**Kick-off: six-axis collaborative arm for college workshops**

A regional training authority is equipping its colleges by tender. It wants a small bench-top collaborative arm that students can work beside without a fence and that college technicians can repair with hand tools. Plan for 800 a year.

**Work**
- Payload 3 kg, with its centre up to 100 mm ahead of the tool flange, held or moved all day.
- Working radius 620 mm, from the shoulder axis to where the last two axes meet.
- Tool speed at least 1.5 m/s at full radius; repeatability ±0.05 mm.
- Travel at least ±270° on each axis, ±140° at the elbow.
- Four teaching commands and a status signal within reach at the tool end.

**Safety**
- It must hold its load when power fails, restart without a homing move, and let a trapped person be freed while the stop is pressed.
- It must stop on contact, to ISO 10218-1 and ISO/TS 15066.
- No loose cables outside the arm.

**Place**
- Mass at most 20 kg; bench footprint within 180 mm square.
- IP54.

**Fixed interfaces**
- Bench: four M6 on a 110 mm circle, and two 5 mm dowels 110 mm apart on a line 10 mm off centre, turned 45° from the bolts.
- Tool: ISO 9409-1-50-4-M6. Grippers have an eight-pin M8 plug and need 24 V at 1 A, two inputs, two outputs and RS-485.
- Our existing control cabinet: one cable with an M23 plug. It brings three separately switched 48 V supplies (16 A for driving, 0.9 A for holding, 1 A that stays live at a stop), a CAN pair and earth. Average draw about 120 W.

We are a precision machine shop that assembles robots. We have no gear-cutting or motor-winding shop, and six fitters do all the assembly by hand.

---

**1. What the shoulder has to hold**

The worst pose is level and outstretched, with the tool turned so that its load reaches furthest. I estimate the upper arm at 0.8 kg, the elbow joint at 2.3, knuckle and forearm at 1.1, the next two joints at 1.65 each and the last at 2.0.

- Up to the fourth axis: 0.8 × 0.137 + 2.3 × 0.274 + 1.1 × 0.38 + 3.3 × 0.504 = 2.82 kg m.
- Last joint and payload: 5 × 0.504 + √((5 × 0.116)² + (3 × 0.205)²) = 3.37 kg m.
- Shoulder: 9.81 × 6.19 = 61 N m.

The same sum gives 28 N m at the elbow, 8 at wrist 1 and 6 at wrist 2. The arm may hold a load all day, so these count against continuous ratings.

**2. Links side by side, so the elbow can fold**

The spans are 274, 230 and 116 mm, which add up to 620. With both links in one plane and 85 mm thick, a bend of 140° makes them foul each other nearer than 42.5 / sin 20° = 124 mm from the elbow axis. I put their middle planes 118 mm apart instead. Even their thickest ends, 94 and 85 mm, then leave 28 mm between them sideways.

**3. Three joint sizes**

One large joint used six times would save dies. It would add about 4.7 kg, which makes 21.2 kg, and would raise the shoulder's load to about 84 N m. That is more than the same joint can hold. The small joint gives 14 N m and can't serve the shoulder. So there are three sizes: large for base and shoulder, medium for the elbow, small for the wrist.

**4. Gear and motor in each joint**

A planetary gear with 3 arc minutes of play would let the tool wander 620 × 0.00087 = 0.54 mm. I buy strain wave units with their own crossed roller bearings. The flexspline is held and the rigid ring driven, which gives 101 : 1. The motor gives its torque × 101 × 0.7.

| Joint | Needs | Motor gives | Gear's average limit | Gear's peak |
|---|---|---|---|---|
| Shoulder | 61 N m | 88 | 64 | 107 |
| Elbow | 28 N m | 35 | 51 | 70 |
| Wrist 1 | 8 N m | 18 | 14 | 36 |

All joints turn at 180°/s, so the motors run at 30 × 101 = 3,030 rpm, against a rating of 3,100.

**5. Holding, and knowing where it is**

A spring brake on each motor shaft closes when its supply is cut. Through the gear the large one holds 1.2 × 101 = 121 N m, twice the load. The brakes have a supply of their own, so the cabinet can open one while the motors stay dead.

A hollow shaft runs back from the output flange through the rotor and carries an absolute code ring. A second ring sits on the motor shaft, and one reader serves both. It also keeps its count of turns without power, since over ±360° the ring alone can't tell one turn from the next. No homing should be needed. One step of 19 bits is 2π × 620 / 524,288 = 0.007 mm at full radius.

**6. Cables that only twist**

An outside cable would snag people, so the cable runs through the hollow shafts, inside nylon liners of 14 or 9 mm bore. It is tied on the axis at both ends of each shaft, so nothing moves beyond the ties. The free length is 140.6 mm in the large joints and 121.1 in the small ones. A full turn is 360 / 0.1406 = 2,560°/m and 360 / 0.1211 = 2,970°/m. I estimate that the wires bear 2,730 and 3,100.

As far as the elbow, motor supply and ground each have six fine wires: 16 / 6 = 2.7 A apiece in the supply. Two thick wires would twist badly.

**7. Castings with a slanted rim**

Each joint housing is a tee. Its side passage is wider inside than at its mouth, so a steel core can't be drawn out, which rules out pressure die casting. The housings are A356, gravity die cast round a sand core. Foot, knuckle and links are also gravity die cast, which makes ten castings an arm from nine dies.

The rim under each cap slants by 25°. It is high where the branch joins and low opposite, where a fitter has to reach the code rings' set screws.

The links are tubes with 3.5 mm walls. At the forearm's waist, 73 mm outside and 66 inside, the elbow's peak gives 70,000 / 12,700 = 5.5 MPa. The upper arm's waist, 81 and 74 mm, bears 107,000 / 15,800 = 6.8 MPa. A356 stands about 50 even in fatigue, so strength is not in question.

**8. Seams that mustn't creep**

- *Turning seams.* The output flange sits in a socket, held by radial countersunk screws under a blue rubber band. In the large joints twelve M4 share 107 / 0.042 = 2,550 N, or 212 N each. The elbow's eight M3 bear more, 70 / 0.037 / 8 = 236 N each, and the tightening torque for that has still to be set. An acetal ring, pressed on by foam, closes the gap.
- *Fixed seams.* The links are screwed and bonded onto stubs. Without the bond, the dowel's 0.05 mm of play at 36.65 mm radius would let a tool 116 mm out move by 0.16 mm. The bond parts when warmed.

**9. Tool end and bench end**

The tool flange is 6061 with the ISO pattern, an I/O board inside and the M8 socket in its side. The last cap carries a silicone keypad with four keys and a light.

The foot takes the bench's bolts in four arches. Its edge is left uncovered: a trim plate screwed on from under the bench would need four more holes than the bench has.

**Making**
- Output flanges (7075), cartridges, support plates and end bells (6061): turned and drilled in jigs.
- Rotor shafts (42CrMo4) and output shafts (304 tube): turned and ground.
- Caps (ABS), key panel, sliding rings and cable guides: injection moulded. Each cap's gate is milled off where a film disc or the key panel covers it.
- Bands, seam rings and keypad: compression moulded.
- Gaskets: cut from sheet.
- Bought: gears, motors, brakes, encoders, bearings, seals, sockets and fasteners.

**Assembly and service**
1. Build each joint on the bench: motor in its cartridge, gear, output flange with its shaft, then brake, code rings, end bell and drive board.
2. Thread the cables of the shoulder, wrist and tool joints and tie them at mid-travel.
3. Build up from the foot: base, shoulder, upper arm, elbow, knuckle, forearm, wrist, tool flange. Screw each seam and pull its band over. The base's cable goes in from below once its joint is on; the upper arm's and the elbow's go in before the knuckle.
4. Fit caps, key unit and foot cover. Bolt the arm down.
5. For service, peel off a cap's disc and undo three screws. The board and its plugs are then in reach. On the last joint the bezel and key panel have to come off first.

**Check against the brief**
- Payload: not shown yet for holding, since 61 N m against 64 rests on estimated masses. Moving it all day is to be tested, since hard starts at full stretch could raise the average past 64. Only 3 N m is in hand, so the links must be weighed early.
- Radius: met, 620 mm.
- Speed: met by the joints, 0.62 × 3.14 = 1.95 m/s, but missed beside people and at any bench without a scanner, as the contact stop below shows.
- Repeatability: to be tested.
- Travel: met, ±360° and ±155° by the joints; the controller must keep the arm off the bench and off itself. At 140° the wrist clears the upper arm by over 30 mm. At 155° it has no clearance unless wrist 1 is turned.
- Mass: met, an estimated 16.5 kg.
- Footprint: met, a round foot 126 mm across.
- Holding: met by the brakes. Restart: the absolute rings and the stored turn count serve if a braked joint runs on by less than 90°, which is still to be calculated.
- Freeing a person: the cabinet can open a brake, with the arm supported by hand. The push that then turns the gear isn't known and must be had from its maker. The button on each drive board lies under the cap, so it is slow to reach.
- Contact stop: missed at full speed, to be tested below it. It is sensed from motor current, which gear friction blurs; torque sensors would be finer. ISO 10218-1 isn't shown either: its category 3 asks for a second channel beside the joint's one encoder reader, still to be designed. The base axis moves everything but the foot, about 15.5 kg. By ISO/TS 15066, half of that plus the payload meets a 40 kg chest as 8.5 kg on a spring of 25 N/mm: 1.95 × √(8.5 × 25,000) = 899 N, where 280 are allowed, and half that when clamped. With the arm folded, the elbow can outrun the tool, at 0.274 × 3.14 = 0.86 m/s or more. So the controller has to hold every part of the arm and its load to 280 / 461 = 0.6 m/s, or less where the tests ask it. It lifts this limit only while a safety scanner at the bench finds nobody in reach. The scanner isn't in the drawing: it adds cost, and it needs an input at the cabinet that has still to be agreed.
- Teaching keys, and no outside cables: met.
- Tool interface: met, four M6 on 50 mm and all eight pins. Cabinet: missed on the live supply, 0.6 + 6 × (12 × 0.2 + 3.3 × 0.3) / 48 = 1.02 A against 1, so the gate drivers must move to the motor supply. Bench: met, with its own four bolts and two dowels.
- IP54 and 120 W: to be tested. Brakes and live supply alone take up to 1.92 × 48 = 92 W, so the motors' average must be worked out first.
- Repair with hand tools: met for the boards, behind three screws. Pressed bearings and bonded links also need a puller and a hot-air gun, which the buyer has yet to be asked about.
- Volume: 800 a year means 133 arms a fitter; the first ones must be timed to show if that can be done.
- Cable life: to be tested. At a full turn the small joints leave only 4% of margin. At the brief's ±270° the twist is a quarter less.

design.py (build123d, millimetres) builds the pieces and their assembly, and ends with product, the parts list, where each made piece names the folder of its shop programs. Its other words: bodies: what moves as one, the first standing still; joins: how the copies of a body hold; joints: a tree, each at 0 in the pose drawn; couples: gears, screws, belts and cables; order: each copy with the way it comes from, and how far; show: about six seconds of the product at work; stands: false if it is held, hung or bolted down; mounted: what a wall, door or bench holds; yearly: how many are made in a year; spec: the ratings, loads, sizes and flows of such a product; drives: what moves each axis; tools: tool points with their payload; unit: two parts of one bought reducer or screw; harnesses: wires and cables with their ends, holds and runs, cut to length; tolerances: datums, sizes and fits that matter, by piece. Part 1 of 3:

FILE: design.py
"""Six-axis collaborative arm, 3 kg payload, 620 mm working radius."""
import functools
import math
from dataclasses import dataclass

from build123d import *


# ---------------------------------------------------------------- axes
SHOULDER_HEIGHT, UPPER_ARM, FOREARM = 135, 274, 230
WRIST_OFFSET, WRIST_LENGTH, TOOL_LENGTH = 128, 116, 105
UPPER_ARM_Y, FOREARM_Y = 130, 12  # middle planes of the two long links
POSE = {"base": 0, "shoulder": 13, "elbow": 114, "wrist 1": 21, "wrist 2": -11, "tool": 0}
TRAVEL = {"base": 360, "shoulder": 360, "elbow": 155, "wrist 1": 360, "wrist 2": 360, "tool": 360}
SPEED = 180
RATIO = 101  # 100 : 1 gear, flexspline held, rigid ring driven
GEAR_EFFICIENCY = 0.7

# ---------------------------------------------------------------- fits and threads
SLIP, PRESS, BOND, BEARING_FIT, BEARING_BOND, MOULDED_PLAY = 0.04, 0.04, 0.05, 0.01, 0.025, 0.4
JOURNAL_LIMITS = (-0.006, 0.003)  # the front bearing's journal, within k6
PITCH = {2.5: 0.45, 3: 0.5, 4: 0.7, 6: 1}
CLEARANCE = {2.5: 2.9, 3: 3.4, 4: 4.5, 6: 6.6}
HEAD = {2.5: 4.5, 3: 5.5, 4: 7, 6: 10}
COUNTERBORE = {3: 6.5, 6: 10.5}
BELL_COUNTERBORE = 6.2  # leaves 0.9 of wall to the end bell's rim and to the encoder's seat
LINK_COUNTERBORE = {2.5: 4.9, 3: 5.9}  # stays under the narrow ring, and leaves the head as much room as the shank has
KEY = {2.5: 2, 3: 2.5, 4: 3, 6: 5}
SUNK_HEAD = 2.24  # ISO 10642 head, in thread diameters
LEAD_IN = 0.5

# ---------------------------------------------------------------- housings, seams and caps
WALL, BRANCH_WALL, BLEND = 4, 4.5, 5
SEAM_GAP, BAND_T, HEAD_SINK = 1.5, 1.5, 0.1
SEAM_PLAY, BAND_WALL, BAND_STRETCH, RING_WALL, RING_STRETCH = 0.3, 2, 1.5, 1.4, 0.9
SOCKET_WALL, NECK_WALL, NECK_L = 7, 2.8, 4.5  # a socket runs on into the housing's mouth, two diameters past its screws
GLAND_WALL, SLIDER_L = 1.8, 2  # the mouth's counterbore holds the sliding ring and the foam that presses it on
SEAM_SCREW, SEAM_THREAD, PIN_D, PIN_L, PIN_SLIP, PIN_NOTCH, PIN_PROUD, PIN_HOLE = 12, 8, 3, 6, 3.05, 3.2, 2, 4.3
PIN_SLOT, PIN_SLOT_DEPTH = 3.5, 3  # a link's spigot centres it, so its dowel stands in a radial slot and only clocks it
LEDGE = 8  # inner flange that carries the drive
RIM_SLANT, GASKET, GASKET_SQUEEZE = 25, 2, 0.65  # closed-cell foam
CAP_WALL, CAP_EDGE, DISH_BLEND = 2.5, 4, 4
CAP_RIBS, RIB_T, TAB_W, TAB_L = 12, 1.4, 2.5, 3  # ribs that run on into the housing as tabs
TAB_PLAY = 0.7  # the cored wall strays by 0.4, and the cap by 0.2 on its screws
DISH_D, DISH_FLOOR_D, DISH_DEPTH, DISC_D, DISC_T = 61, 52.6, 2.5, 52, 0.5
WELL_D, WELL_WALL, WELL_FLOOR, DRAFT = 6.2, 1.6, 2, 1
GATE_POCKET, GATE_SINK = 6, 0.8  # the gate's vestige lies sunk under the cap's disc, or under the key panel
RING_T, RING_LAND, LINK_SEAT, SPIGOT_WALL, LINK_SCREW = 1.2, 1.5, 6.5, 6, 8
LINK_WALL = 3.5
KNUCKLE_D, KNUCKLE_CROWN, KNUCKLE_FRONT, KNUCKLE_EDGE, KNUCKLE_BLEND = 91, 81, 54, 7, 3
RECESS, RECESS_R, RECESS_DEPTH, RECESS_FLANK, RECESS_BLEND = 57, 19, 3, 4.5, 4
LABEL_W, LABEL_Z, LABEL_H, LABEL_T = 43, 8, 60, 0.25
BADGE_W, BADGE_Z, BADGE_H, BADGE_T, BADGE_R = 31, 78, 17, 0.8, 4

# ---------------------------------------------------------------- inside every joint
SPLINE_Z, PILOT, FLEX_FLANGE = 1, 2, 3
BALL_SECTION, BALL_W, SEAL_SECTION, SEAL_W = 6, 7, 4, 4
SEAL_STOP, SEAL_WALL, BALL_RELIEF = 1.5, 1.5, 0.5  # the support plate's wall behind and round its seal
BEARINGS = {30: "6806", 25: "6805", 20: "6804", 17: "6703", 12: "6701"}  # by bore
SEAL_LEAD, SEAL_LEAD_ANGLE = 0.6, 25  # the front seal goes on lip first, and a cone on the rotor's nose spreads it
SNAP_RINGS = {25: (1.2, 1.75, 0.4), 30: (1.5, 2.3, 0.5)}  # WR rings by shaft: thickness, radial width, depth of the groove
SNAP_PLAY, SNAP_LAND = 0.1, 3  # the land ahead of a groove, in depths of the groove
WAVE_T, WAVE_FREE, WAVE_SQUEEZE, WAVE_W, WAVE_PLAY = 1.5, 3, 0.3, 2.6, 0.4
WAVE_WASHERS = {32: (0.4, 50), 37: (0.5, 60)}  # by bearing: strip and preload in N
CORD, CORD_GROOVE, CORD_DEPTH = 1, 1.35, 0.78  # the gear's O-rings
FLANGE_SCREW, BRAKE_SCREW, BRAKE_SEAT, BELL_SCREW, GRIP = 20, 12, 6.5, 30, 6
HUB_FLAT, HUB_FLOAT = 0.8, 0.4  # the brake disc slides on two flats
POST_R, POST_ANGLES, POST_L, STUD_L, STUD_IN, SPACER = 22, (60, 180, 300), 20, 20, 7, 4
MOTOR_CODE_D, OUTPUT_CODE_D, CODE_H, CODE_CLEAR, CODE_GAP, SET_SCREW, SET_SCREW_ANGLE = 34, 26, 4.5, 1, 0.5, 4, 165
READER_D, READER_BORE, READER_H, READER_PCD, READER_SCREW = 36, 20.5, 7, 31.5, 8
BELL_TOP_D, BELL_T, BELL_PILOT, BELL_LIP, BELL_SEAT, BELL_SLOT, BELL_ANGLES = 61, 4, 3, 1.5, 2.5, 10, (80, 200, 320)
TAIL_SECTION, TAIL_W, TAIL_LIP, TAIL_FLOAT = 3, 4, 0.8, 0.6  # the output shaft's rear bearing
LINER_WALL, LINER_PLAY, TUBE_COLLAR = 0.4, 0.2, 2
MOUTH_WALL, FINGER_T, FINGER_W, TIE_W, BUSH_TIE_H, SLEEVE_TIE_H = 1.4, 2, 4, 2.5, 5, 10  # the bus is tied to a finger at each end of the shaft
PAD_W, PAD_L, PAD_T, PAD_R = 7, 25, 4, 24.5  # soft gap pad, into which the bridge's transistors sink
BOARD_D, BOARD_T, BOARD_BORE, BOARD_HOLE, NOTCH_W, NOTCH_R = 68, 1.6, 16.4, 3.2, 9, 29
SLEEVE_BORE, SLEEVE_FLANGE, SLEEVE_DOWN, SLEEVE_UP, SLEEVE_BARB, SLEEVE_KEY, SLEEVE_KEY_R = 14, 18.4, 1.2, 1.6, 0.4, 2, 8.1
LEAD_ANGLE, LEAD_HOLE, LEAD_GROOVE, BUSH_BORE, BUSH_L, BRAKE_LEAD_ANGLE, READER_LEAD_ANGLE = 120, 8, 2.6, 7, 1.5, 180, 30
TIE_POST_R, TIE_POST_STUD = 18, 6
BOARD_TURN = LEAD_ANGLE - 90  # the motor's socket stands on the board's y axis
DRIVE_SOCKETS = {"J1": (-20.5, 0.5), "J2": (20.7, -3.2), "J3": (0, 19), "J4": (-26, 12.5), "J5": (27.2, 10),  # on the board
                 "J7": (-11, -14), "J8": (-25, -12), "J9": (5.5, -13.5)}

# ---------------------------------------------------------------- foot
FOOT_D, FOOT_FLANGE, FOOT_TOP = 126, 10, 71.5
FOOT_FLARE = [(59.5, FOOT_FLANGE), (54, 22), (49.8, 42), (49, 62)]
FOOT_ROOM, FOOT_OPENING, LUG_W, LUG_R, LUG_Z, LUG_T, LUG_FACE_D = 80, 76, 24, 22, 9, 6, 71
ARCH_BACK, ARCH_D, ARCH_FLARE = 44, 56, 50
BOLT_PCD, BOLT_SEAT = 110, 6
DOWEL_D, DOWEL_DEPTH, DOWEL_OFFSET, DOWEL_SLOT = 5, 4, 10, 7
COVER_D, COVER_T, COVER_RECESS, COVER_PCD, COVER_SCREW = 96, 1.52, 4.2, 86, 8
COVER_GASKET, COVER_GASKET_BORE, COVER_SQUEEZE = 1, 77, 0.2
INLET_ANGLE, INLET_Z, INLET_FACE, INLET_BOSS, INLET_THREAD, INLET_TAIL = 135, 34, 57, 28, 20, 12  # the socket lines its hole
LUG_ANGLE, LUG_HOLES = 315, [(28, -6), (30, 6)]  # tie post and earth screw

# ---------------------------------------------------------------- tool flange, ISO 9409-1-50-4-M6
TOOL_SPIGOT, TOOL_SPIGOT_L, TOOL_RECESS, TOOL_RECESS_L = 63, 6.5, 31.5, 6.2
TOOL_PCD, TOOL_THREAD_L, TOOL_DOWEL, TOOL_SINK = 50, 8, 6, 6.8
TOOL_SPIGOT_FIT, TOOL_SPIGOT_LIMITS = 0.02, (-0.026, 0.02)  # drawn in the middle of h8
TOOL_ROOM, TOOL_FLOOR, TOOL_BOARD_D, TOOL_POST_R = 62, 14, 56, 20
TOOL_POST_ANGLES, TOOL_SOCKETS = (60, 180, 300), {"J1": (-3, 21.5), "J2": (13, 0)}
TOOL_BUS = ["STANDBY", "GND", "CANH", "CANL"]
TOOL_NETS = ["RS485A", "RS485B", "DI2", "DI1", "+24V", "DO2", "DO1", "GND"]  # pins 1 to 8 of the M8 socket
OUTLET_Z, OUTLET_FACE, OUTLET_SPOT, OUTLET_THREAD, OUTLET_TAIL = -19, 39, 15, 10, 8

# ---------------------------------------------------------------- key panel
COLLAR_D, COLLAR_H, COLLAR_EDGE, COLLAR_DISH, WINDOW_D = 67, 8, 3, 1, 34
DIMPLE_D, DIMPLE_R = 6, 30.5
PANEL_D, PANEL_T, PANEL_SEAT, BEZEL_BORE = 40, 2, 0.6, 40.6
RELIEF_R, RELIEF_W, RELIEF_L, RELIEF_DEPTH = 20.4, 1.8, 5, 0.3  # room under the bezel for the panel's gate, whichever way round it lies
KEY_R, KEY_D, LIGHT_D, KEY_PROUD = 12, 6, 5, 1
KEY_BOARD_D, KEY_BOSS_D, KEY_BOSS_L, SWITCH_H, KEY_SOCKET = 33.4, 4.6, 4.5, 2.1, (-9, 0)
MAT_GAP, WEB_W, WEB_T, BEAD_W, BEAD_SQUEEZE = 0.3, 0.6, 0.5, 1, 0.8  # a thin web and a sealing bead round each key
PLUNGER_GAP = 0.5  # the keys settle by about half of it as the beads are squeezed


@dataclass(eq=False)
class JointSize:
    """One size of servo joint. z runs from the housing's mouth to its cap, x toward its branch."""
    name: str
    seam: float  # diameter at the turning seam
    barrel: float
    crown: float  # diameter at the cap's top
    length: float
    branch_z: float
    rim_z: float
    band: float
    seam_screws: tuple  # thread, count
    gear: int  # frame size: pitch circle in tenths of an inch
    gear_d: float
    gear_screws: tuple  # count, length
    spline: tuple  # rigid ring: diameter, width, bolt circle, screws
    main_w: float  # crossed roller bearing
    plate_t: float
    shaft: float
    tube: float
    bundle: float  # the sleeved bus inside it
    motor: tuple  # diameter, stack, end winding, stator bore, rotor bore
    motor_rating: tuple  # N m, A
    brake: tuple  # diameter, length, N m, bolt circle
    torque: tuple  # the gear's limits: average load and repeated peak, N m
    grams: dict

    def __post_init__(self):
        self.socket_d, self.socket_l, self.bore = self.seam - 2 * SOCKET_WALL, self.band + 2, self.seam - 7
        self.neck_d, self.gland_d, self.gland_l = self.socket_d + 2 * NECK_WALL, self.seam - 2 * GLAND_WALL, SLIDER_L + GASKET - GASKET_SQUEEZE
        self.pitch_d, self.gear_pcd = round(self.gear * 2.54, 1), self.gear_d - 6
        self.spline_d, self.spline_w, self.spline_pcd, self.spline_n = self.spline
        self.stator_d, self.stack, self.winding, self.gap_d, self.rotor_bore = self.motor
        self.cartridge_d, self.ball_d = self.gear_pcd - 6, self.shaft + 2 * BALL_SECTION
        self.rated = min(self.torque[0], math.floor(self.motor_rating[0] * RATIO * GEAR_EFFICIENCY))  # what gear and motor both bear without end
        self.brake_pcd = self.brake[3]
        self.nose_d, self.cam_bore = self.shaft - 3, self.shaft - 2  # each seal's track lies below the seat behind it
        self.track_d, self.front_d = self.shaft + 1, self.shaft + 5  # the rear track's end is the wave generator's shoulder
        self.snap_t, self.snap_w, self.snap_depth = SNAP_RINGS[self.front_d]
        self.groove_d = self.front_d - 2 * self.snap_depth
        self.hub_bore, self.motor_code_bore = self.shaft - 1, self.shaft - 3
        self.hub_flats = self.hub_bore - 2 * HUB_FLAT
        self.output_code_bore, self.tail_d, self.tube_bore = self.tube - 1, self.tube - 2, self.tube - 4
        self.cords = round((self.pitch_d + self.spline_pcd - 3.5) / 2) - CORD, self.spline_d + 5  # bores of the front and rear O-ring
        self.bell_d, self.bell_top_d = self.cartridge_d + 2 * BELL_LIP, max(BELL_TOP_D, self.brake_pcd + 8)
        self.flange_z = -SEAM_GAP - self.socket_l
        self.seam_z = -SEAM_GAP - self.band / 2
        self.neck_z = NECK_L - SEAM_GAP
        self.notch = self.neck_z - self.seam_z + PIN_D / 2 + 0.5
        self.main_z = SPLINE_Z + self.spline_w
        self.flex_z = self.main_z + self.main_w
        self.plate_z = self.flex_z + FLEX_FLANGE
        self.cartridge_z = self.plate_z + self.plate_t
        self.ledge_z = self.cartridge_z + self.plate_t
        self.front_ball_z = self.plate_z + 1
        self.groove_z = self.front_ball_z - self.snap_t - SNAP_PLAY
        self.journal_z = self.groove_z - SNAP_LAND * self.snap_depth
        self.seal_z = self.journal_z - BALL_RELIEF - SEAL_STOP
        self.stack_z = self.plate_z + 13
        self.lead_z = self.stack_z + self.stack + 2
        self.wall_z = self.stack_z + self.stack + self.winding + 1.5
        self.rear_ball_z = self.wall_z - 1
        self.brake_z = self.rear_ball_z + BALL_W + WAVE_T + 1
        self.back_z = self.brake_z + self.brake[1]
        self.motor_code_z = self.back_z + CODE_CLEAR
        self.output_code_z = self.motor_code_z + CODE_H + CODE_CLEAR
        self.reader_z = self.motor_code_z + CODE_H + CODE_GAP
        self.roof_z = self.reader_z + READER_H
        self.tail_ball_z = self.roof_z + TAIL_LIP + TAIL_FLOAT
        self.tail_z = self.tail_ball_z + TAIL_W
        self.bell_z = self.roof_z + BELL_T
        self.bell_screw_z = self.brake_z + BELL_SCREW - GRIP
        self.board_z = self.bell_z + SPACER
        self.post_z = self.board_z + BOARD_T


LARGE = JointSize("Large", seam=98, barrel=102, crown=88, length=143, branch_z=62, rim_z=95, band=10, seam_screws=(4, 12),
                  gear=20, gear_d=90, gear_screws=(12, 35), spline=(70, 8.5, 62, 12), main_w=17, plate_t=4, shaft=25, tube=19, bundle=6.6,
                  motor=(70, 18, 5, 51, 40), motor_rating=(1.25, 8.2), brake=(71, 14, 1.2, 59), torque=(64, 107),
                  grams=dict(flexspline=75, ring=110, generator=65, outer=295, inner=215, stack=161, windings=110, rotor=113, brake=290, disc=40, snap=2.5, codes=(18, 10)))
MEDIUM = JointSize("Medium", seam=88, barrel=92, crown=78, length=132, branch_z=60, rim_z=91, band=8, seam_screws=(3, 8),
                   gear=17, gear_d=80, gear_screws=(12, 30), spline=(60, 7.5, 54, 8), main_w=15, plate_t=3, shaft=20, tube=14, bundle=5.4,
                   motor=(60, 10, 4.5, 43, 33), motor_rating=(0.5, 5.5), brake=(62, 14, 0.6, 51), torque=(51, 70),
                   grams=dict(flexspline=62, ring=72, generator=48, outer=225, inner=135, stack=68, windings=70, rotor=54, brake=215, disc=30, snap=1.3, codes=(23, 14)))
SMALL = JointSize("Small", seam=80, barrel=87, crown=70, length=123, branch_z=58, rim_z=87, band=8, seam_screws=(3, 8),
                  gear=14, gear_d=70, gear_screws=(8, 30), spline=(50, 7, 44, 8), main_w=14, plate_t=3, shaft=20, tube=14, bundle=5.4,
                  motor=(50, 8, 4, 35, 26), motor_rating=(0.25, 3.4), brake=(52, 12, 0.3, 44), torque=(14, 36),
                  grams=dict(flexspline=50, ring=48, generator=30, outer=180, inner=88, stack=40, windings=43, rotor=33, brake=115, disc=24, snap=1.3, codes=(23, 14)))
SIZES = (LARGE, MEDIUM, SMALL)


@dataclass(eq=False)
class FixedSeam:
    """Where a long link sits on a housing's spigot; a narrow ring covers the radial screws."""
    name: str
    d: float
    shoulder: float  # from the joint's axis
    ring: float
    thread: float
    count: int

    def __post_init__(self):
        self.spigot_d, self.spigot_l = self.d - 2 * LINK_SEAT, self.ring + 4
        self.screw_z = RING_LAND + self.ring / 2
        self.seat_r = self.d / 2 - RING_T - self.thread - 0.2


SHOULDER_SEAM = FixedSeam("Shoulder", d=94, shoulder=55, ring=6, thread=3, count=12)
ELBOW_SEAM = FixedSeam("Elbow", d=88, shoulder=59, ring=5, thread=2.5, count=12)
KNUCKLE_SEAM = FixedSeam("Knuckle", d=85, shoulder=48, ring=5, thread=2.5, count=8)
WRIST_SEAM = FixedSeam("Wrist", d=81, shoulder=49, ring=5, thread=2.5, count=8)
UPPER_ARM_WAIST = [(44.5, 32), (40.5, 70), (41, 112)]  # radius, distance from the lower end
FOREARM_WAIST = [(41, 24), (36.5, 62), (38, 100)]
BASE_BRANCH = UPPER_ARM_Y - LARGE.branch_z - SEAM_GAP
WRIST_BRANCH = WRIST_LENGTH - SMALL.branch_z - SEAM_GAP
KNUCKLE_BRANCH_Z = UPPER_ARM_Y - MEDIUM.branch_z - SEAM_GAP - FOREARM_Y
KNUCKLE_L = KNUCKLE_BRANCH_Z + KNUCKLE_FRONT
TOOL_FACE_Z = SMALL.branch_z - TOOL_LENGTH
PANEL_Z = SMALL.length + COLLAR_H - COLLAR_DISH - PANEL_SEAT

UP = (Align.CENTER, Align.CENTER, Align.MIN)
DOWN = (Align.CENTER, Align.CENTER, Align.MAX)
SECTION = Plane(origin=(0, 0, 0), x_dir=(-1, 0, 0), z_dir=(0, 1, 0))  # radius across, z up
CUT = Mode.SUBTRACT


# ================================================================ sketches and patterns
def tan(angle):
    return math.tan(math.radians(angle))


def polar(r, angle, z=0):
    return (r * math.cos(math.radians(angle)), r * math.sin(math.radians(angle)), z)


def spaced(count, phase=0):
    return [(k + phase) * 360 / count for k in range(count)]


def frame(origin, z, x):
    return Location(Plane(origin=origin, z_dir=z, x_dir=x))


def radial(r, angle, z):
    """A place on a cylinder, with its own z pointing outward."""
    return frame(polar(r, angle, z), polar(1, angle), (0, 0, 1))


def broken(points):
    """A turned outline (r, z); a third number breaks that corner by so much."""
    out = []
    for before, here, after in zip([points[-1], *points], points, [*points[1:], points[0]]):
        if len(here) == 2:
            out.append(here)
            continue
        for other in (before, after):
            share = here[2] / math.dist(here[:2], other[:2])
            out.append((here[0] + (other[0] - here[0]) * share, here[1] + (other[1] - here[1]) * share))
    return out


def profile(points):
    with BuildSketch(SECTION) as sketch:
        with BuildLine():
            Polyline(*broken(points), close=True)
        make_face()
    return sketch.sketch


def ring_outline(bore, outside, z0, z1):
    return [(bore / 2, z0), (outside / 2, z0), (outside / 2, z1), (bore / 2, z1)]


def belly(mouth, barrel, crown, length, inset=0, drop=0):
    """Control points of a barrel's side, from its mouth to its top."""
    r = barrel / 2 - inset
    return [(mouth / 2 - inset, 0), (r + 0.6, 4), (r, 0.3 * length), (r, 0.5 * length), (r + 0.6, 0.8 * length), (crown / 2 - inset, length - drop)]


def barrel_section(side, top=(), edge=0):
    """Half section of a barrel; top lists the points from its edge in to the axis."""
    with BuildSketch(SECTION) as sketch:
        with BuildLine():
            Bezier(*side)
            Polyline(side[-1], *(top or [(0, side[-1][1])]), (0, 0), side[0])
        make_face()
        if edge:
            fillet(sketch.vertices().sort_by_distance((*side[-1], 0))[0], edge)
    return sketch.sketch


def side_of(s, inset=0, drop=0):
    return belly(s.seam, s.barrel, s.crown, s.length, inset, drop)


def rim_plane(s):
    return Plane(origin=(0, 0, s.rim_z), x_dir=(1, 0, tan(RIM_SLANT)), z_dir=(-tan(RIM_SLANT), 0, 1))


def branch_frame(z, reach):
    return frame((reach, 0, z), (1, 0, 0), (0, 0, 1))


def seam_screw_places(s):
    return [radial(s.seam / 2 - BAND_T - HEAD_SINK, a, s.seam_z) for a in spaced(s.seam_screws[1], 0.5)]


def seam_pin_place(s):
    return radial(s.socket_d / 2 + PIN_PROUD - PIN_L, 0, s.seam_z)


def link_screw_places(seam):
    return [radial(seam.seat_r, a, seam.screw_z) for a in spaced(seam.count, 0.5)]


def link_pin_place(seam):
    """Where a fixed seam's dowel, which lies along the link, leaves the housing's shoulder."""
    return Pos(seam.d / 2 - (LINK_SEAT + RING_T) / 2, 0, 0)


def socket_neck(s):
    """What a socket has beyond its shoulder, in its joint's frame."""
    return turned(ring_outline(s.socket_d - 1, s.neck_d, -SEAM_GAP, s.neck_z))


@functools.cache
def socket_cutter(s):
    """The seat for a joint's output flange, in that joint's frame: bore, band rebate, screw holes and the dowel's keyway."""
    thread, end, r = s.seam_screws[0], -SEAM_GAP, s.socket_d / 2
    sink = SUNK_HEAD * thread / 2
    with BuildPart() as cutter:
        revolve(profile([(0, s.flange_z), (r, s.flange_z), (r, s.neck_z - LEAD_IN), (r + LEAD_IN, s.neck_z), (0, s.neck_z)]), Axis.Z)
        revolve(profile(ring_outline(s.seam - 2 * BAND_T, s.seam + 4, end - s.band, 0)), Axis.Z)
        with Locations(*seam_screw_places(s)):
            Cylinder(CLEARANCE[thread] / 2, SOCKET_WALL, align=DOWN)
            with Locations((0, 0, HEAD_SINK + 0.1)):
                Cone(1, sink + HEAD_SINK + 0.1, sink + HEAD_SINK - 0.9, align=DOWN)
        with BuildSketch(Plane.XY.offset(s.neck_z)):
            with Locations((r, 0)):
                SlotCenterToCenter(PIN_NOTCH, PIN_NOTCH)
        extrude(amount=-s.notch)
    return cutter.part


# ================================================================ joint housings
def branch_size(end):
    """Diameter and reach of a branch that ends in a fixed seam, or in (joint size, reach)."""
    return (end.d, end.shoulder) if isinstance(end, FixedSeam) else (end[0].seam, end[1])


def tee(barrel, z, end, blend, stock=0):
    """A barrel with its branch blended in."""
    d, reach = branch_size(end)
    with BuildPart() as body:
        revolve(barrel, Axis.Z)
        with BuildSketch(Plane(branch_frame(z, 0))):
            Circle(d / 2)
        extrude(amount=reach + 3 * blend)
        fillet(body.edges(Select.NEW), blend)
        split(bisect_by=Plane.YZ.offset(reach + stock), keep=Keep.BOTTOM)
    return body.part


def branch_room(z, end, start=0):
    """The cored passage of a branch; it narrows under the seam."""
    d, reach = branch_size(end)
    wide = d / 2 - BRANCH_WALL
    if isinstance(end, FixedSeam):
        neck, step = end.spigot_d / 2 - SPIGOT_WALL, -3
    else:
        neck, step = end[0].socket_d / 2 - 2, -end[0].socket_l - 3
    with BuildPart() as room:
        revolve(profile([(0, start - reach), (wide, start - reach), (wide, step - wide + neck), (neck, step), (neck, 20), (0, 20)]), Axis.Z)
    return branch_frame(z, reach) * room.part


def housing_room(s, end, stock=0):
    """What the sand core leaves behind the ledge and in the branch."""
    back = s.ledge_z + LEDGE
    with BuildPart() as side:
        add(branch_room(s.branch_z, end))
        Cylinder(s.bore / 2 + 3.5, back - 0.5, align=UP, rotation=(0, 0, 180), mode=CUT)  # wall of the gear chamber
    with BuildPart() as room:
        revolve(barrel_section(side_of(s, WALL + stock)), Axis.Z)
        split(bisect_by=Plane.XY.offset(back))
        fillet(room.edges().sort_by(Axis.Z)[0], 2.5)
        add(side.part)
    return room.part


def spigot(seam):
    """The stub that a long link is screwed to, standing on z = 0."""
    r = (seam.spigot_d - SLIP) / 2
    with BuildPart() as stub:
        revolve(profile([(0, 0), (r, 0), (r, seam.spigot_l, LEAD_IN), (0, seam.spigot_l)]), Axis.Z)
        with Locations(*link_screw_places(seam)):
            Hole(seam.thread / 2, LINK_SEAT + SPIGOT_WALL)
    return stub.part


def housing(s, end):
    at = branch_frame(s.branch_z, branch_size(end)[1])
    gland, bore, seat = s.gland_d / 2, s.bore / 2, s.cartridge_d / 2
    with BuildPart() as part:
        add(tee(barrel_section(side_of(s)), s.branch_z, end, BLEND))
        split(bisect_by=rim_plane(s), keep=Keep.BOTTOM)
        if isinstance(end, FixedSeam):
            add(at * spigot(end))
            with Locations(at * link_pin_place(end)):
                Cylinder(PIN_D / 2, PIN_L - PIN_PROUD, align=DOWN, mode=CUT)
        else:
            add(at * Pos(0, 0, SEAM_GAP) * socket_neck(end[0]))
            add(at * Pos(0, 0, SEAM_GAP) * socket_cutter(end[0]), mode=CUT)
        add(housing_room(s, end), mode=CUT)
        revolve(profile([(0, 0), (gland + LEAD_IN, 0), (gland, LEAD_IN), (gland, s.gland_l), (bore, s.gland_l), (bore, s.ledge_z),
                         (seat, s.ledge_z, LEAD_IN), (seat, s.ledge_z + LEDGE + 1), (0, s.ledge_z + LEDGE + 1)]), Axis.Z, mode=CUT)
        with Locations((0, 0, s.ledge_z)):
            with PolarLocations(s.gear_pcd / 2, s.gear_screws[0]):
                Cylinder(3 / 2, LEDGE + 1, align=UP, mode=CUT)
    return part.part


def make_base_housing():
    return housing(LARGE, (LARGE, BASE_BRANCH))


def make_shoulder_housing():
    return housing(LARGE, SHOULDER_SEAM)


def make_elbow_housing():
    return housing(MEDIUM, ELBOW_SEAM)


def make_forearm_housing():
    return housing(SMALL, WRIST_SEAM)


def make_wrist_housing():
    return housing(SMALL, (SMALL, WRIST_BRANCH))


def knuckle_body(stock=0):
    with BuildPart() as body:
        add(tee(barrel_section(belly(MEDIUM.seam, KNUCKLE_D, KNUCKLE_CROWN, KNUCKLE_L), edge=KNUCKLE_EDGE), KNUCKLE_BRANCH_Z, KNUCKLE_SEAM, KNUCKLE_BLEND, stock))
        with BuildSketch(Plane.XY.offset(KNUCKLE_L)):
            RectangleRounded(RECESS, RECESS, RECESS_R)
        with BuildSketch(Plane.XY.offset(KNUCKLE_L - RECESS_DEPTH)):
            RectangleRounded(RECESS - 2 * RECESS_FLANK, RECESS - 2 * RECESS_FLANK, RECESS_R - RECESS_FLANK)
        loft(ruled=True, mode=CUT)
        rim, floor = (body.faces().filter_by(Plane.XY).sort_by(Axis.Z)[k] for k in (-1, -2))
        fillet([*rim.inner_wires()[0].edges(), *floor.edges()], RECESS_BLEND)
    return body.part


def knuckle_room():
    side = belly(MEDIUM.seam, KNUCKLE_D, KNUCKLE_CROWN + 2, KNUCKLE_L, WALL, LINK_WALL + RECESS_DEPTH)
    with BuildPart() as room:
        revolve(barrel_section(side, edge=4), Axis.Z)
        split(bisect_by=Plane.XY.offset(MEDIUM.socket_l + 3))
        chamfer(room.edges().sort_by(Axis.Z)[0], 3)
        with Locations((0, 0, -20)):
            Cylinder(MEDIUM.socket_d / 2 - 2, 35, align=UP)
        add(branch_room(KNUCKLE_BRANCH_Z, KNUCKLE_SEAM))
    return room.part


def make_knuckle():
    at = branch_frame(KNUCKLE_BRANCH_Z, KNUCKLE_SEAM.shoulder)
    with BuildPart() as part:
        add(knuckle_body())
        add(at * spigot(KNUCKLE_SEAM))
        with Locations(at * link_pin_place(KNUCKLE_SEAM)):
            Cylinder(PIN_D / 2, PIN_L - PIN_PROUD, align=DOWN, mode=CUT)
        add(knuckle_room(), mode=CUT)
        add(Rot(180, 0, 0) * Pos(0, 0, SEAM_GAP) * socket_neck(MEDIUM))
        add(Rot(180, 0, 0) * Pos(0, 0, SEAM_GAP) * socket_cutter(MEDIUM), mode=CUT)
    return part.part


# ================================================================ long links
def link_length(span, low, high):
    return span - low.shoulder - high.shoulder


def link_ends(span, low, high):
    return (low, Location()), (high, Pos(0, 0, link_length(span, low, high)) * Rot(180, 0, 0))


def link_section(span, low, high, waist, inset=0, stock=0):
    """The waisted skin of a link, or with inset the room inside it."""
    length = link_length(span, low, high)
    r0, r1, z0, z1 = low.d / 2, high.d / 2, low.spigot_l - 2, length - high.spigot_l + 2
    first, last = [(r0, -stock)], [(r1, length + stock)]
    if inset:
        neck = LINK_SEAT + 1
        first, last = [(r0 - neck, -20), (r0 - neck, z0 + 3)], [(r1 - neck, z1 - 3), (r1 - neck, length + 20)]
        r0, r1, z0, z1 = r0 - 0.8, r1 - 0.4, z0 + 10, z1 - 10
    curve = [(r - inset, z) for r, z in [(r0, z0), *waist, (r1, z1)]]
    with BuildSketch(SECTION) as sketch:
        with BuildLine():
            Spline(*curve, tangents=None if inset else [(0, 1), (0, 1)])
            Polyline(curve[-1], *last, (0, last[-1][1]), (0, first[0][1]), *first, curve[0])
        make_face()
    return sketch.sketch


def link_end_cutter(seam):
    r = seam.spigot_d / 2
    with BuildPart() as cutter:
        revolve(profile([(0, 0), (r + LEAD_IN, 0), (r, LEAD_IN), (r, seam.spigot_l + 5), (0, seam.spigot_l + 5)]), Axis.Z)
        revolve(profile(ring_outline(seam.d - 2 * RING_T, seam.d + 2, RING_LAND, RING_LAND + seam.ring)), Axis.Z)
        with Locations(*link_screw_places(seam)):
            Cylinder(LINK_COUNTERBORE[seam.thread] / 2, seam.thread + 1, align=UP)
            Cylinder(CLEARANCE[seam.thread] / 2, 5, align=DOWN)
        with BuildSketch():
            with Locations(link_pin_place(seam)):
                SlotOverall(PIN_SLOT, PIN_SLIP)
        extrude(amount=PIN_SLOT_DEPTH)
    return cutter.part


def link(span, low, high, waist):
    with BuildPart() as part:
        revolve(link_section(span, low, high, waist), Axis.Z)
        revolve(link_section(span, low, high, waist, LINK_WALL), Axis.Z, mode=CUT)
        for seam, at in link_ends(span, low, high):
            add(at * link_end_cutter(seam), mode=CUT)
    return part.part


def make_upper_arm():
    return link(UPPER_ARM, SHOULDER_SEAM, ELBOW_SEAM, UPPER_ARM_WAIST)


def make_forearm():
    return link(FOREARM, KNUCKLE_SEAM, WRIST_SEAM, FOREARM_WAIST)


# ================================================================ foot
def foot_body(stock=0, neck=0):
    with BuildPart() as body:
        with BuildSketch(SECTION):
            with BuildLine():
                Spline(*FOOT_FLARE)
                Polyline(FOOT_FLARE[-1], (LARGE.seam / 2, FOOT_TOP + neck + stock), (0, FOOT_TOP + neck + stock), (0, FOOT_FLANGE), FOOT_FLARE[0])
            make_face()
        revolve(axis=Axis.Z)
        with Locations(*[radial(ARCH_BACK, a, FOOT_FLANGE + 1) for a in spaced(4)]):
            Cone(ARCH_D / 2, ARCH_D / 2 + 20 * tan(ARCH_FLARE), 20, align=UP, rotation=(0, 0, 180), mode=CUT)
        revolve(profile([(0, -stock), (FOOT_D / 2, -stock), (FOOT_D / 2, FOOT_FLANGE - 0.1), (ARCH_BACK - 2, FOOT_FLANGE + 1), (0, FOOT_FLANGE + 1)]), Axis.Z)
        with Locations(radial(INLET_FACE + stock, INLET_ANGLE, INLET_Z)):
            Cone(INLET_BOSS / 2 + 12 * tan(5), INLET_BOSS / 2, 12, align=DOWN)
    return body.part


def foot_room():
    neck, step = LARGE.socket_d / 2 - 2, FOOT_TOP - LARGE.socket_l - 3
    with BuildPart() as room:
        revolve(profile([(0, FOOT_FLANGE), (52, FOOT_FLANGE, 2), (48.5, 24), (45.5, 42), (44.5, step - 3), (neck, step), (neck, FOOT_TOP + 20), (0, FOOT_TOP + 20)]), Axis.Z)
        with Locations(*[radial(FOOT_ROOM / 2, a, FOOT_FLANGE + 1) for a in spaced(4)]):  # backs of the arches
            Cone(ARCH_D / 2 + 1, ARCH_D / 2 + 1 + 20 * tan(ARCH_FLARE), 20, align=UP, rotation=(0, 0, 180), mode=CUT)
        with Locations((0, 0, FOOT_FLANGE)):
            Cylinder(FOOT_OPENING / 2, 20 + FOOT_FLANGE, align=DOWN)
        with BuildSketch(Plane.XY.offset(LUG_Z + LUG_T)):
            with Locations(Rot(0, 0, LUG_ANGLE) * Pos(LUG_R + 10, 0)):
                RectangleRounded(20, LUG_W, 4)
        extrude(amount=-LUG_T - 1.5, mode=CUT)
    return room.part


def dowel_places():
    return [Rot(0, 0, 45) * Pos(-DOWEL_OFFSET, side * BOLT_PCD / 2) for side in (-1, 1)]


def lug_places():
    return [Rot(0, 0, LUG_ANGLE) * Pos(x, y, LUG_Z + LUG_T) for x, y in LUG_HOLES]


def make_foot():
    hole, slot = dowel_places()
    with BuildPart() as part:
        add(foot_body())
        add(foot_room(), mode=CUT)
        add(Pos(0, 0, FOOT_TOP + SEAM_GAP) * socket_neck(LARGE))
        add(Pos(0, 0, FOOT_TOP + SEAM_GAP) * Rot(0, 0, 90) * socket_cutter(LARGE), mode=CUT)
        Cylinder(COVER_D / 2, COVER_RECESS, align=UP, mode=CUT)
        Cylinder(LUG_FACE_D / 2, LUG_Z, align=UP, mode=CUT)  # bare seat for the earth lug, which faces the cover
        with Locations((0, 0, BOLT_SEAT)):
            with PolarLocations(BOLT_PCD / 2, 4):
                Hole(CLEARANCE[6] / 2, BOLT_SEAT)
                Cylinder(COUNTERBORE[6] / 2, FOOT_FLANGE, align=UP, mode=CUT)
        with PolarLocations(COVER_PCD / 2, 4, 45):
            Cylinder(3 / 2, FOOT_FLANGE + 1, align=UP, mode=CUT)
        with Locations(*lug_places()):
            Hole(3 / 2, LUG_T)
        with BuildSketch():
            with Locations(hole):
                Circle(DOWEL_D / 2)
            with Locations(slot):
                SlotOverall(DOWEL_SLOT, DOWEL_D, rotation=90)
        extrude(amount=DOWEL_DEPTH, mode=CUT)
        with Locations(radial(INLET_FACE, INLET_ANGLE, INLET_Z)):
            Hole(INLET_THREAD / 2, 16)
    return part.part


def make_foot_cover():
    with BuildPart() as part:
        with BuildSketch():
            Circle(COVER_D / 2 - 0.5)
            with PolarLocations(COVER_PCD / 2, 4, 45):
                Circle(CLEARANCE[3] / 2, mode=CUT)
        extrude(amount=COVER_T)
    return part.part


def make_foot_gasket():
    with BuildPart() as part:
        with BuildSketch():
            Circle(COVER_D / 2 - 0.5)
            Circle(COVER_GASKET_BORE / 2, mode=CUT)
            with PolarLocations(COVER_PCD / 2, 4, 45):
                Circle(CLEARANCE[3] / 2, mode=CUT)
        extrude(amount=COVER_GASKET)
    return part.part


# ================================================================ turned pieces of a joint
def output_flange_outline(s):
    rim, seal, floor = (s.socket_d - SLIP) / 2, s.nose_d / 2 + SEAL_SECTION, SPLINE_Z - SEAL_W - 0.5
    return [(s.tube / 2, s.flange_z, LEAD_IN), (rim, s.flange_z, LEAD_IN), (rim, SPLINE_Z + PILOT, LEAD_IN), (s.spline_d / 2, SPLINE_Z + PILOT, LEAD_IN),
            (s.spline_d / 2, SPLINE_Z), (seal, SPLINE_Z, LEAD_IN), (seal, floor), (s.tube / 2, floor, 0.3)]


def flange_seat_z(s):
    return s.main_z + GRIP - FLANGE_SCREW


def output_flange(s, tie_post=False):
    with BuildPart() as part:
        revolve(profile(output_flange_outline(s)), Axis.Z)
        with Locations((0, 0, flange_seat_z(s))):
            with PolarLocations(s.spline_pcd / 2, s.spline_n):
                Cylinder(CLEARANCE[3] / 2, FLANGE_SCREW, align=UP, mode=CUT)
                Cylinder(COUNTERBORE[3] / 2, FLANGE_SCREW, align=DOWN, mode=CUT)
        with Locations(*[radial(s.socket_d / 2, a, s.seam_z) for a in spaced(s.seam_screws[1], 0.5)]):
            add(tapped_hole(s.seam_screws[0], SEAM_THREAD), mode=CUT)
        with Locations(radial(s.socket_d / 2, 0, s.seam_z)):
            Hole(PIN_D / 2, PIN_HOLE)
        if tie_post:
            with Locations((TIE_POST_R, 0, s.flange_z)):
                add(Rot(180, 0, 0) * tapped_hole(3, TIE_POST_STUD + 1), mode=CUT)
    return part.part


@functools.cache
def tapped_hole(d, depth):
    """A blind thread under z = 0, with the tap drill's run-out and point."""
    r, end = (d - PITCH[d]) / 2, depth + 3 * PITCH[d]
    with BuildPart() as hole:
        revolve(profile([(0, 0.5), (d / 2, 0.5), (d / 2, -depth), (r, -depth), (r, -end), (0, -end - r * tan(31))]), Axis.Z)
    return hole.part


def output_shaft_outline(s, stock=0):
    """Bonded in the flange; at the far end a shoulder for the code ring, and the journal of the rear bearing."""
    bore, collar, r = s.tube_bore / 2, s.tube / 2 + 1, (s.tube - BOND) / 2
    seat, journal, start = (s.output_code_bore - BEARING_BOND) / 2, (s.tail_d + BEARING_FIT) / 2 + stock, s.flange_z - TUBE_COLLAR
    return [(bore, start, 0.8), (collar, start, 0.3), (collar, s.flange_z), (r, s.flange_z), (r, s.output_code_z), (seat, s.output_code_z),
            (seat, s.tail_ball_z, 0.1), (journal, s.tail_ball_z), (journal, s.tail_z, 0.3), (bore, s.tail_z, 0.3)]


def liner(s):
    """Keeps the wires off the steel of the output shaft."""
    outside = s.tube_bore - LINER_PLAY
    return turned(ring_outline(outside - 2 * LINER_WALL, outside, s.flange_z - TUBE_COLLAR, s.tail_z))


def turned(outline):
    with BuildPart() as part:
        revolve(profile(outline), Axis.Z)
    return part.part


def support_plate_outline(s):
    z, mouth, back, relief = s.plate_z, s.seal_z - SEAL_W, s.front_ball_z + BALL_W, s.front_ball_z - BALL_RELIEF
    seal, pilot, ball = s.track_d / 2 + SEAL_SECTION, (s.spline_d + 1 - SLIP) / 2, s.front_d / 2 + BALL_SECTION
    nose, stop, hub, lip, seat = seal + SEAL_WALL, seal - 2, ball + 3, ball - 1.5, ball + BEARING_BOND / 2
    pocket, floor = s.groove_d / 2 + s.snap_w + BALL_RELIEF, s.seal_z + SEAL_STOP  # room for the snap ring
    return [(seal, mouth, 0.3), (nose, mouth, 0.3), (nose, z - 1), (pilot, z - 1, 0.3), (pilot, z), (s.gear_d / 2, z, 0.3),
            (s.gear_d / 2, s.cartridge_z, 0.3), (s.stator_d / 2, s.cartridge_z), (s.stator_d / 2, s.cartridge_z + PILOT, LEAD_IN),
            (hub, s.cartridge_z + PILOT), (hub, back, LEAD_IN), (seat, back, LEAD_IN), (seat, s.front_ball_z),
            (lip, s.front_ball_z), (lip, relief), (pocket, relief), (pocket, floor), (stop, floor), (stop, s.seal_z), (seal, s.seal_z)]


def support_plate(s):
    with BuildPart() as part:
        revolve(profile(support_plate_outline(s)), Axis.Z)
        with PolarLocations(s.gear_pcd / 2, s.gear_screws[0]):
            Cylinder(CLEARANCE[3] / 2, s.ledge_z, align=UP, mode=CUT)
    return part.part


def cartridge_outline(s):
    bore, relief, body = (s.stator_d + BOND) / 2, s.stator_d / 2 - 1, (s.cartridge_d - SLIP) / 2
    floor, lip, seat = s.rear_ball_z + BALL_W + WAVE_T, s.ball_d / 2 - 2, (s.ball_d + BEARING_BOND) / 2
    return [(bore, s.cartridge_z, LEAD_IN), (s.gear_d / 2, s.cartridge_z, 0.3), (s.gear_d / 2, s.ledge_z, 0.3), (body, s.ledge_z),
            (body, s.brake_z, LEAD_IN), (lip, s.brake_z), (lip, floor), (seat, floor), (seat, s.wall_z, LEAD_IN),
            (relief, s.wall_z), (relief, s.stack_z + s.stack), (bore, s.stack_z + s.stack)]


def cartridge(s):
    with BuildPart() as part:
        revolve(profile(cartridge_outline(s)), Axis.Z)
        with PolarLocations(s.gear_pcd / 2, s.gear_screws[0]):
            Cylinder(CLEARANCE[3] / 2, s.ledge_z, align=UP, mode=CUT)
        with Locations((0, 0, s.wall_z)):
            with PolarLocations(s.brake_pcd / 2, 3, 30):
                Cylinder(3 / 2, s.brake_z, align=UP, mode=CUT)
        with Locations(*bell_screw_places(s, s.wall_z)):
            Cylinder(3 / 2, s.brake_z, align=UP, mode=CUT)
        with Locations(radial(s.stator_d / 2 - 2, LEAD_ANGLE, s.lead_z)):
            Cylinder(LEAD_HOLE / 2, 10, align=UP, mode=CUT)
        with BuildSketch(Plane(radial(s.cartridge_d / 2 - LEAD_GROOVE, LEAD_ANGLE, s.brake_z))):  # the leads lie here while they pass the ledge
            SlotCenterToCenter(2 * (s.brake_z - s.lead_z), BELL_SLOT)
        extrude(amount=LEAD_GROOVE, mode=CUT)
    return part.part


def bell_screw_places(s, z):
    return [polar(s.brake_pcd / 2, a, z) for a in BELL_ANGLES]


def end_bell_outline(s):
    out, top, pilot, room = s.bell_d / 2, s.bell_top_d / 2, (s.cartridge_d + BOND) / 2, s.cartridge_d / 2 - BELL_SEAT
    seat, mouth, roof = (s.tail_d + BEARING_BOND) / 2 + TAIL_SECTION, s.brake_z - BELL_PILOT, s.back_z + 0.5
    shoulder = [(out, roof + BELL_T, 2), (top, roof + BELL_T)] if out > top else []
    return [(pilot, mouth, LEAD_IN), (out, mouth, LEAD_IN), *shoulder, (top, s.bell_z, LEAD_IN), (seat + 1.5, s.bell_z), (seat + 1.5, s.tail_z, 0.3),
            (seat, s.tail_z, LEAD_IN), (seat, s.roof_z + TAIL_LIP), (seat - 1, s.roof_z + TAIL_LIP), (seat - 1, s.roof_z), (READER_D / 2, s.roof_z),
            (READER_D / 2, roof, LEAD_IN), (room, roof), (room, s.brake_z), (pilot, s.brake_z)]


def bell_slots(s):
    """Angle, inner radius and end of the ways out for the brake's and the encoder's leads."""
    return (BRAKE_LEAD_ANGLE, s.brake[0] / 2 - 4, s.back_z), (READER_LEAD_ANGLE, READER_D / 2 - 4, s.roof_z - 1)


def end_bell(s):
    """Piloted on the cartridge, clear of the brake. It holds the encoder and the rear bearing, and carries the board and its heat."""
    with BuildPart() as part:
        revolve(profile(end_bell_outline(s)), Axis.Z)
        for angle, r, z in bell_slots(s):
            with BuildSketch(Plane.XY.offset(z)):
                with Locations(polar(r + 20, angle)):
                    SlotCenterToCenter(40, BELL_SLOT, rotation=angle)
            extrude(amount=-z, mode=CUT)
        with Locations(*bell_screw_places(s, s.bell_z)):
            CounterBoreHole(CLEARANCE[3] / 2, BELL_COUNTERBORE / 2, s.bell_z - s.bell_screw_z, s.bell_z - s.back_z)
        with Locations(*[polar(READER_PCD / 2, a, s.bell_z) for a in POST_ANGLES]):
            Hole(CLEARANCE[2.5] / 2, BELL_T)
        with Locations(*[polar(POST_R, a, s.bell_z) for a in POST_ANGLES]):
            add(tapped_hole(3, STUD_IN + 1), mode=CUT)
    return part.part

def rotor_seats(s):
    """Diameter, start and end of the front seal's track, the wave generator's seat, the rear seal's track and the two journals."""
    cam = SPLINE_Z + 0.5
    return [(s.nose_d, SPLINE_Z - SEAL_W, cam), (s.cam_bore + PRESS, cam, s.main_z + 2), (s.track_d, s.main_z + 2, s.journal_z),
            (s.front_d + BEARING_FIT, s.journal_z, s.front_ball_z + BALL_W), (s.shaft + BEARING_FIT, s.rear_ball_z, s.brake_z + 1)]


def rotor_shaft_outline(s, stock=0):
    (nose_d, tip, cam), *ahead, (size, _, hub_z) = rotor_seats(s)
    bore, journal, hub, tail = (s.tube + 1) / 2, size / 2 + stock, (s.hub_bore - BOND) / 2, (s.motor_code_bore - BEARING_BOND) / 2
    shoulder, seat, collar = s.shaft / 2 + 1.5, (s.rotor_bore - BOND) / 2, s.rotor_bore / 2 + 1.5
    abutment, front, end = s.front_d / 2 + 1.2, s.front_ball_z + BALL_W, s.motor_code_z + CODE_H
    steps = [corner for d, z0, z1 in ahead for corner in ((d / 2 + stock, z0, 0.2), (d / 2 + stock, z1))]
    nose = [(nose_d / 2 - SEAL_LEAD, tip), (nose_d / 2 + stock, tip + (SEAL_LEAD + stock) / tan(SEAL_LEAD_ANGLE)), (nose_d / 2 + stock, cam)]
    return [(bore, tip, 0.2), *nose, *steps, (abutment, front), (abutment, front + 1), (collar, front + 1, 0.3), (collar, s.stack_z - 2),
            (seat, s.stack_z - 2), (seat, s.stack_z + s.stack + 2, LEAD_IN), (shoulder, s.stack_z + s.stack + 2), (shoulder, s.rear_ball_z),
            (journal, s.rear_ball_z), (journal, hub_z, 0.2), (hub, hub_z), (hub, s.motor_code_z, 0.2), (tail, s.motor_code_z), (tail, end, 0.3), (bore, end, 0.3)]


def rotor_shaft(s):
    with BuildPart() as part:
        revolve(profile(rotor_shaft_outline(s)), Axis.Z)
        revolve(profile(ring_outline(s.groove_d, s.front_d + 1, s.groove_z, s.front_ball_z)), Axis.Z, mode=CUT)
        with Locations((0, 0, s.brake_z + 1)):
            with PolarLocations((s.hub_flats - BOND) / 2, 2, 90):
                Box(2, s.shaft, s.brake[1], align=(Align.MIN, Align.CENTER, Align.MIN), mode=CUT)
    return part.part


def sliding_ring_outline(s):
    """A face seal: it floats in the housing's mouth and runs on the socket's shoulder. Its rim fills the gap, clear of the band."""
    bore, collar, rim = s.neck_d / 2 + MOULDED_PLAY, (s.gland_d - MOULDED_PLAY) / 2, s.seam / 2 - 0.3
    return [(bore, -SEAM_GAP), (collar, -SEAM_GAP), (collar, 0.2 - SEAM_GAP), (rim, 0.2 - SEAM_GAP), (rim, -SEAM_PLAY), (collar, -SEAM_PLAY),
            (collar, SLIDER_L, 0.3), (bore, SLIDER_L)]


def seam_gasket_sizes(s):
    return s.neck_d + 2 * MOULDED_PLAY, s.gland_d - MOULDED_PLAY / 2


def seam_gasket(s):
    return turned(ring_outline(*seam_gasket_sizes(s), 0, GASKET))


def band_outline(s):
    """A band as moulded: under size, so that it hugs its rebate."""
    bore = s.seam - 2 * BAND_T - BAND_STRETCH
    return ring_outline(bore, bore + 2 * BAND_WALL, -SEAM_GAP - s.band, -SEAM_GAP)


def seam_ring_outline(seam):
    bore = seam.d - 2 * RING_T - RING_STRETCH
    return ring_outline(bore, bore + 2 * RING_WALL, RING_LAND, RING_LAND + seam.ring)


def make_large_output_flange():
    return output_flange(LARGE)


def make_medium_output_flange():
    return output_flange(MEDIUM, tie_post=True)


def make_small_output_flange():
    return output_flange(SMALL)


def make_large_output_shaft():
    return turned(output_shaft_outline(LARGE))


def make_medium_output_shaft():
    return turned(output_shaft_outline(MEDIUM))


def make_small_output_shaft():
    return turned(output_shaft_outline(SMALL))


def make_large_support_plate():
    return support_plate(LARGE)


def make_medium_support_plate():
    return support_plate(MEDIUM)


def make_small_support_plate():
    return support_plate(SMALL)


def make_large_cartridge():
    return cartridge(LARGE)


def make_medium_cartridge():
    return cartridge(MEDIUM)


def make_small_cartridge():
    return cartridge(SMALL)


def make_large_rotor_shaft():
    return rotor_shaft(LARGE)


def make_medium_rotor_shaft():
    return rotor_shaft(MEDIUM)


def make_small_rotor_shaft():
    return rotor_shaft(SMALL)


def make_large_end_bell():
    return end_bell(LARGE)


def make_medium_end_bell():
    return end_bell(MEDIUM)


def make_small_end_bell():
    return end_bell(SMALL)


def make_large_liner():
    return liner(LARGE)


def make_medium_liner():
    return liner(MEDIUM)


def make_small_liner():
    return liner(SMALL)


def make_large_seam_gasket():
    return seam_gasket(LARGE)


def make_medium_seam_gasket():
    return seam_gasket(MEDIUM)


def make_small_seam_gasket():
    return seam_gasket(SMALL)


def make_large_sliding_ring():
    return turned(sliding_ring_outline(LARGE))


def make_medium_sliding_ring():
    return turned(sliding_ring_outline(MEDIUM))


def make_small_sliding_ring():
    return turned(sliding_ring_outline(SMALL))


def make_large_band():
    return turned(band_outline(LARGE))


def make_medium_band():
    return turned(band_outline(MEDIUM))


def make_small_band():
    return turned(band_outline(SMALL))


def make_shoulder_ring():
    return turned(seam_ring_outline(SHOULDER_SEAM))


def make_elbow_ring():
    return turned(seam_ring_outline(ELBOW_SEAM))


def make_knuckle_ring():
    return turned(seam_ring_outline(KNUCKLE_SEAM))


def make_wrist_ring():
    return turned(seam_ring_outline(WRIST_SEAM))


def cable_sleeve_outline():
    r, neck, top = SLEEVE_BORE / 2, BOARD_BORE / 2, BOARD_T + SLEEVE_UP
    return [(r, -SLEEVE_DOWN), (neck - 0.3, -SLEEVE_DOWN), (neck + SLEEVE_BARB, -0.4), (neck, 0), (neck, BOARD_T), (SLEEVE_FLANGE / 2, BOARD_T),
            (SLEEVE_FLANGE / 2 - 0.1, top, 0.4), (r + 0.1, top, 0.8)]


def tie_finger(bundle, rim, root, shelf, tie):
    """Reaches in from a rim on the -x side, and stands beside the axis. A pip at its tip keeps the tie on."""
    face, tip = bundle / 2, tie + TIE_W / 2 + 1.2
    neck = max(tie - TIE_W, shelf + 0.3)
    with BuildPart() as finger:
        for z, back in ((root, rim), (shelf, rim), (neck, face + FINGER_T), (tip, face + FINGER_T)):
            lean = 2 * (z - root) * tan(DRAFT)
            with BuildSketch(Plane.XY.offset(z)):
                with Locations((-(face + back) / 2, 0)):
                    RectangleRounded(back - face - lean, FINGER_W - lean, 0.6)
        loft(ruled=True)
        with Locations((0.45 - face - FINGER_T, 0, tip - 0.6)):
            Cylinder(0.55, FINGER_W / 2, rotation=(90, 0, 0))
    return finger.part


def make_cable_sleeve():
    """Snaps into the drive board, keyed against turning, and holds the bus on the axis."""
    with BuildPart() as part:
        revolve(profile(cable_sleeve_outline()), Axis.Z)
        with Locations((0, -SLEEVE_KEY_R)):
            Cylinder(SLEEVE_KEY / 2 - 0.05, BOARD_T, align=UP)
        add(tie_finger(LARGE.bundle, BOARD_BORE / 2, BOARD_T, BOARD_T + SLEEVE_UP, BOARD_T + SLEEVE_TIE_H))
    return part.part


def cable_bush(s):
    """A flared cap over the output shaft's collar and the liner's end. It holds the bus on the axis; the flange's face is z = 0."""
    bore, collar, top = (s.tube_bore - LINER_PLAY) / 2 - LINER_WALL, s.tube / 2 + 1 + LINER_PLAY / 2, TUBE_COLLAR + MOUTH_WALL
    with BuildPart() as part:
        revolve(profile([(collar, 0, 0.3), (collar + MOUTH_WALL, 0), (collar + MOUTH_WALL, top, 0.3), (bore, top), (bore, TUBE_COLLAR), (collar, TUBE_COLLAR)]), Axis.Z)
        fillet(part.edges().filter_by(GeomType.CIRCLE).group_by(Axis.Z)[-1].sort_by(SortBy.RADIUS)[0], MOUTH_WALL - 0.2)
        add(tie_finger(s.bundle, bore + 2, TUBE_COLLAR, top, BUSH_TIE_H))
    return part.part


def make_large_cable_bush():
    return cable_bush(LARGE)


def make_small_cable_bush():
    return cable_bush(SMALL)


def tool_flange_outline():
    s, face = SMALL, TOOL_FACE_Z
    rebate, spigot_r = s.seam / 2 - BAND_T, (TOOL_SPIGOT - TOOL_SPIGOT_FIT) / 2
    return [(0, face + TOOL_RECESS_L), (TOOL_RECESS / 2, face + TOOL_RECESS_L), (TOOL_RECESS / 2, face, 1), (spigot_r, face, 1),
            (spigot_r, face + TOOL_SPIGOT_L), (s.seam / 2, face + TOOL_SPIGOT_L, 4), (s.seam / 2, -SEAM_GAP - s.band),
            (rebate, -SEAM_GAP - s.band), (rebate, -SEAM_GAP), (s.neck_d / 2, -SEAM_GAP), (s.neck_d / 2, s.neck_z), (s.socket_d / 2, s.neck_z, LEAD_IN),
            (s.socket_d / 2, s.flange_z), (TOOL_ROOM / 2, s.flange_z), (TOOL_ROOM / 2, face + TOOL_FLOOR), (0, face + TOOL_FLOOR)]


def make_tool_flange():
    with BuildPart() as part:
        revolve(profile(tool_flange_outline()), Axis.Z)
        add(socket_cutter(SMALL), mode=CUT)
        with Locations((0, 0, TOOL_FACE_Z)):
            with PolarLocations(TOOL_PCD / 2, 4, 45):
                add(Rot(180, 0, 0) * tapped_hole(6, TOOL_THREAD_L), mode=CUT)
            with Locations((TOOL_PCD / 2, 0)):
                Cylinder(TOOL_DOWEL / 2, TOOL_RECESS_L, align=UP, mode=CUT)
            with Locations(*[polar(TOOL_PCD / 2, a) for a in (0, *spaced(4, 0.5))]):  # the holes' mouths are broken
                Cone(TOOL_SINK / 2, TOOL_SINK / 2 - 1, 1, align=UP, mode=CUT)
        with Locations(*[polar(TOOL_POST_R, a, TOOL_FACE_Z + TOOL_FLOOR) for a in TOOL_POST_ANGLES]):
            add(tapped_hole(3, GRIP), mode=CUT)
        with Locations(radial(OUTLET_FACE, 0, OUTLET_Z)):
            Cylinder(OUTLET_SPOT / 2, 2, align=UP, mode=CUT)
            Cylinder(OUTLET_THREAD / 2, 10, align=DOWN, mode=CUT)
    return part.part


# ================================================================ caps and key panel
def cap_top(s, keys):
    """A cap's top from its edge to the axis, outside and inside."""
    z, floor = s.length, DISH_FLOOR_D / 2
    if keys:
        top, r = z + COLLAR_H, COLLAR_D / 2
        low = top - COLLAR_DISH
        return ([(r, z), (r - 0.3, top), (floor + 3, top), (floor, low), (PANEL_D / 2 + 0.15, low), (PANEL_D / 2 + 0.15, PANEL_Z), (0, PANEL_Z)],
                [(r - CAP_WALL, z - 1), (r - CAP_WALL - 0.3, low - CAP_WALL - 1), (r - CAP_WALL - 1.3, low - CAP_WALL), (0, low - CAP_WALL)])
    low = z - DISH_DEPTH
    dish = [(floor, low), (GATE_POCKET / 2 + 3 * GATE_SINK, low), (GATE_POCKET / 2, low - GATE_SINK), (0, low - GATE_SINK)]
    return [(DISH_D / 2, z), *dish], [(DISH_D / 2 - 0.5, z - CAP_WALL), *[(r, level - CAP_WALL) for r, level in dish]]
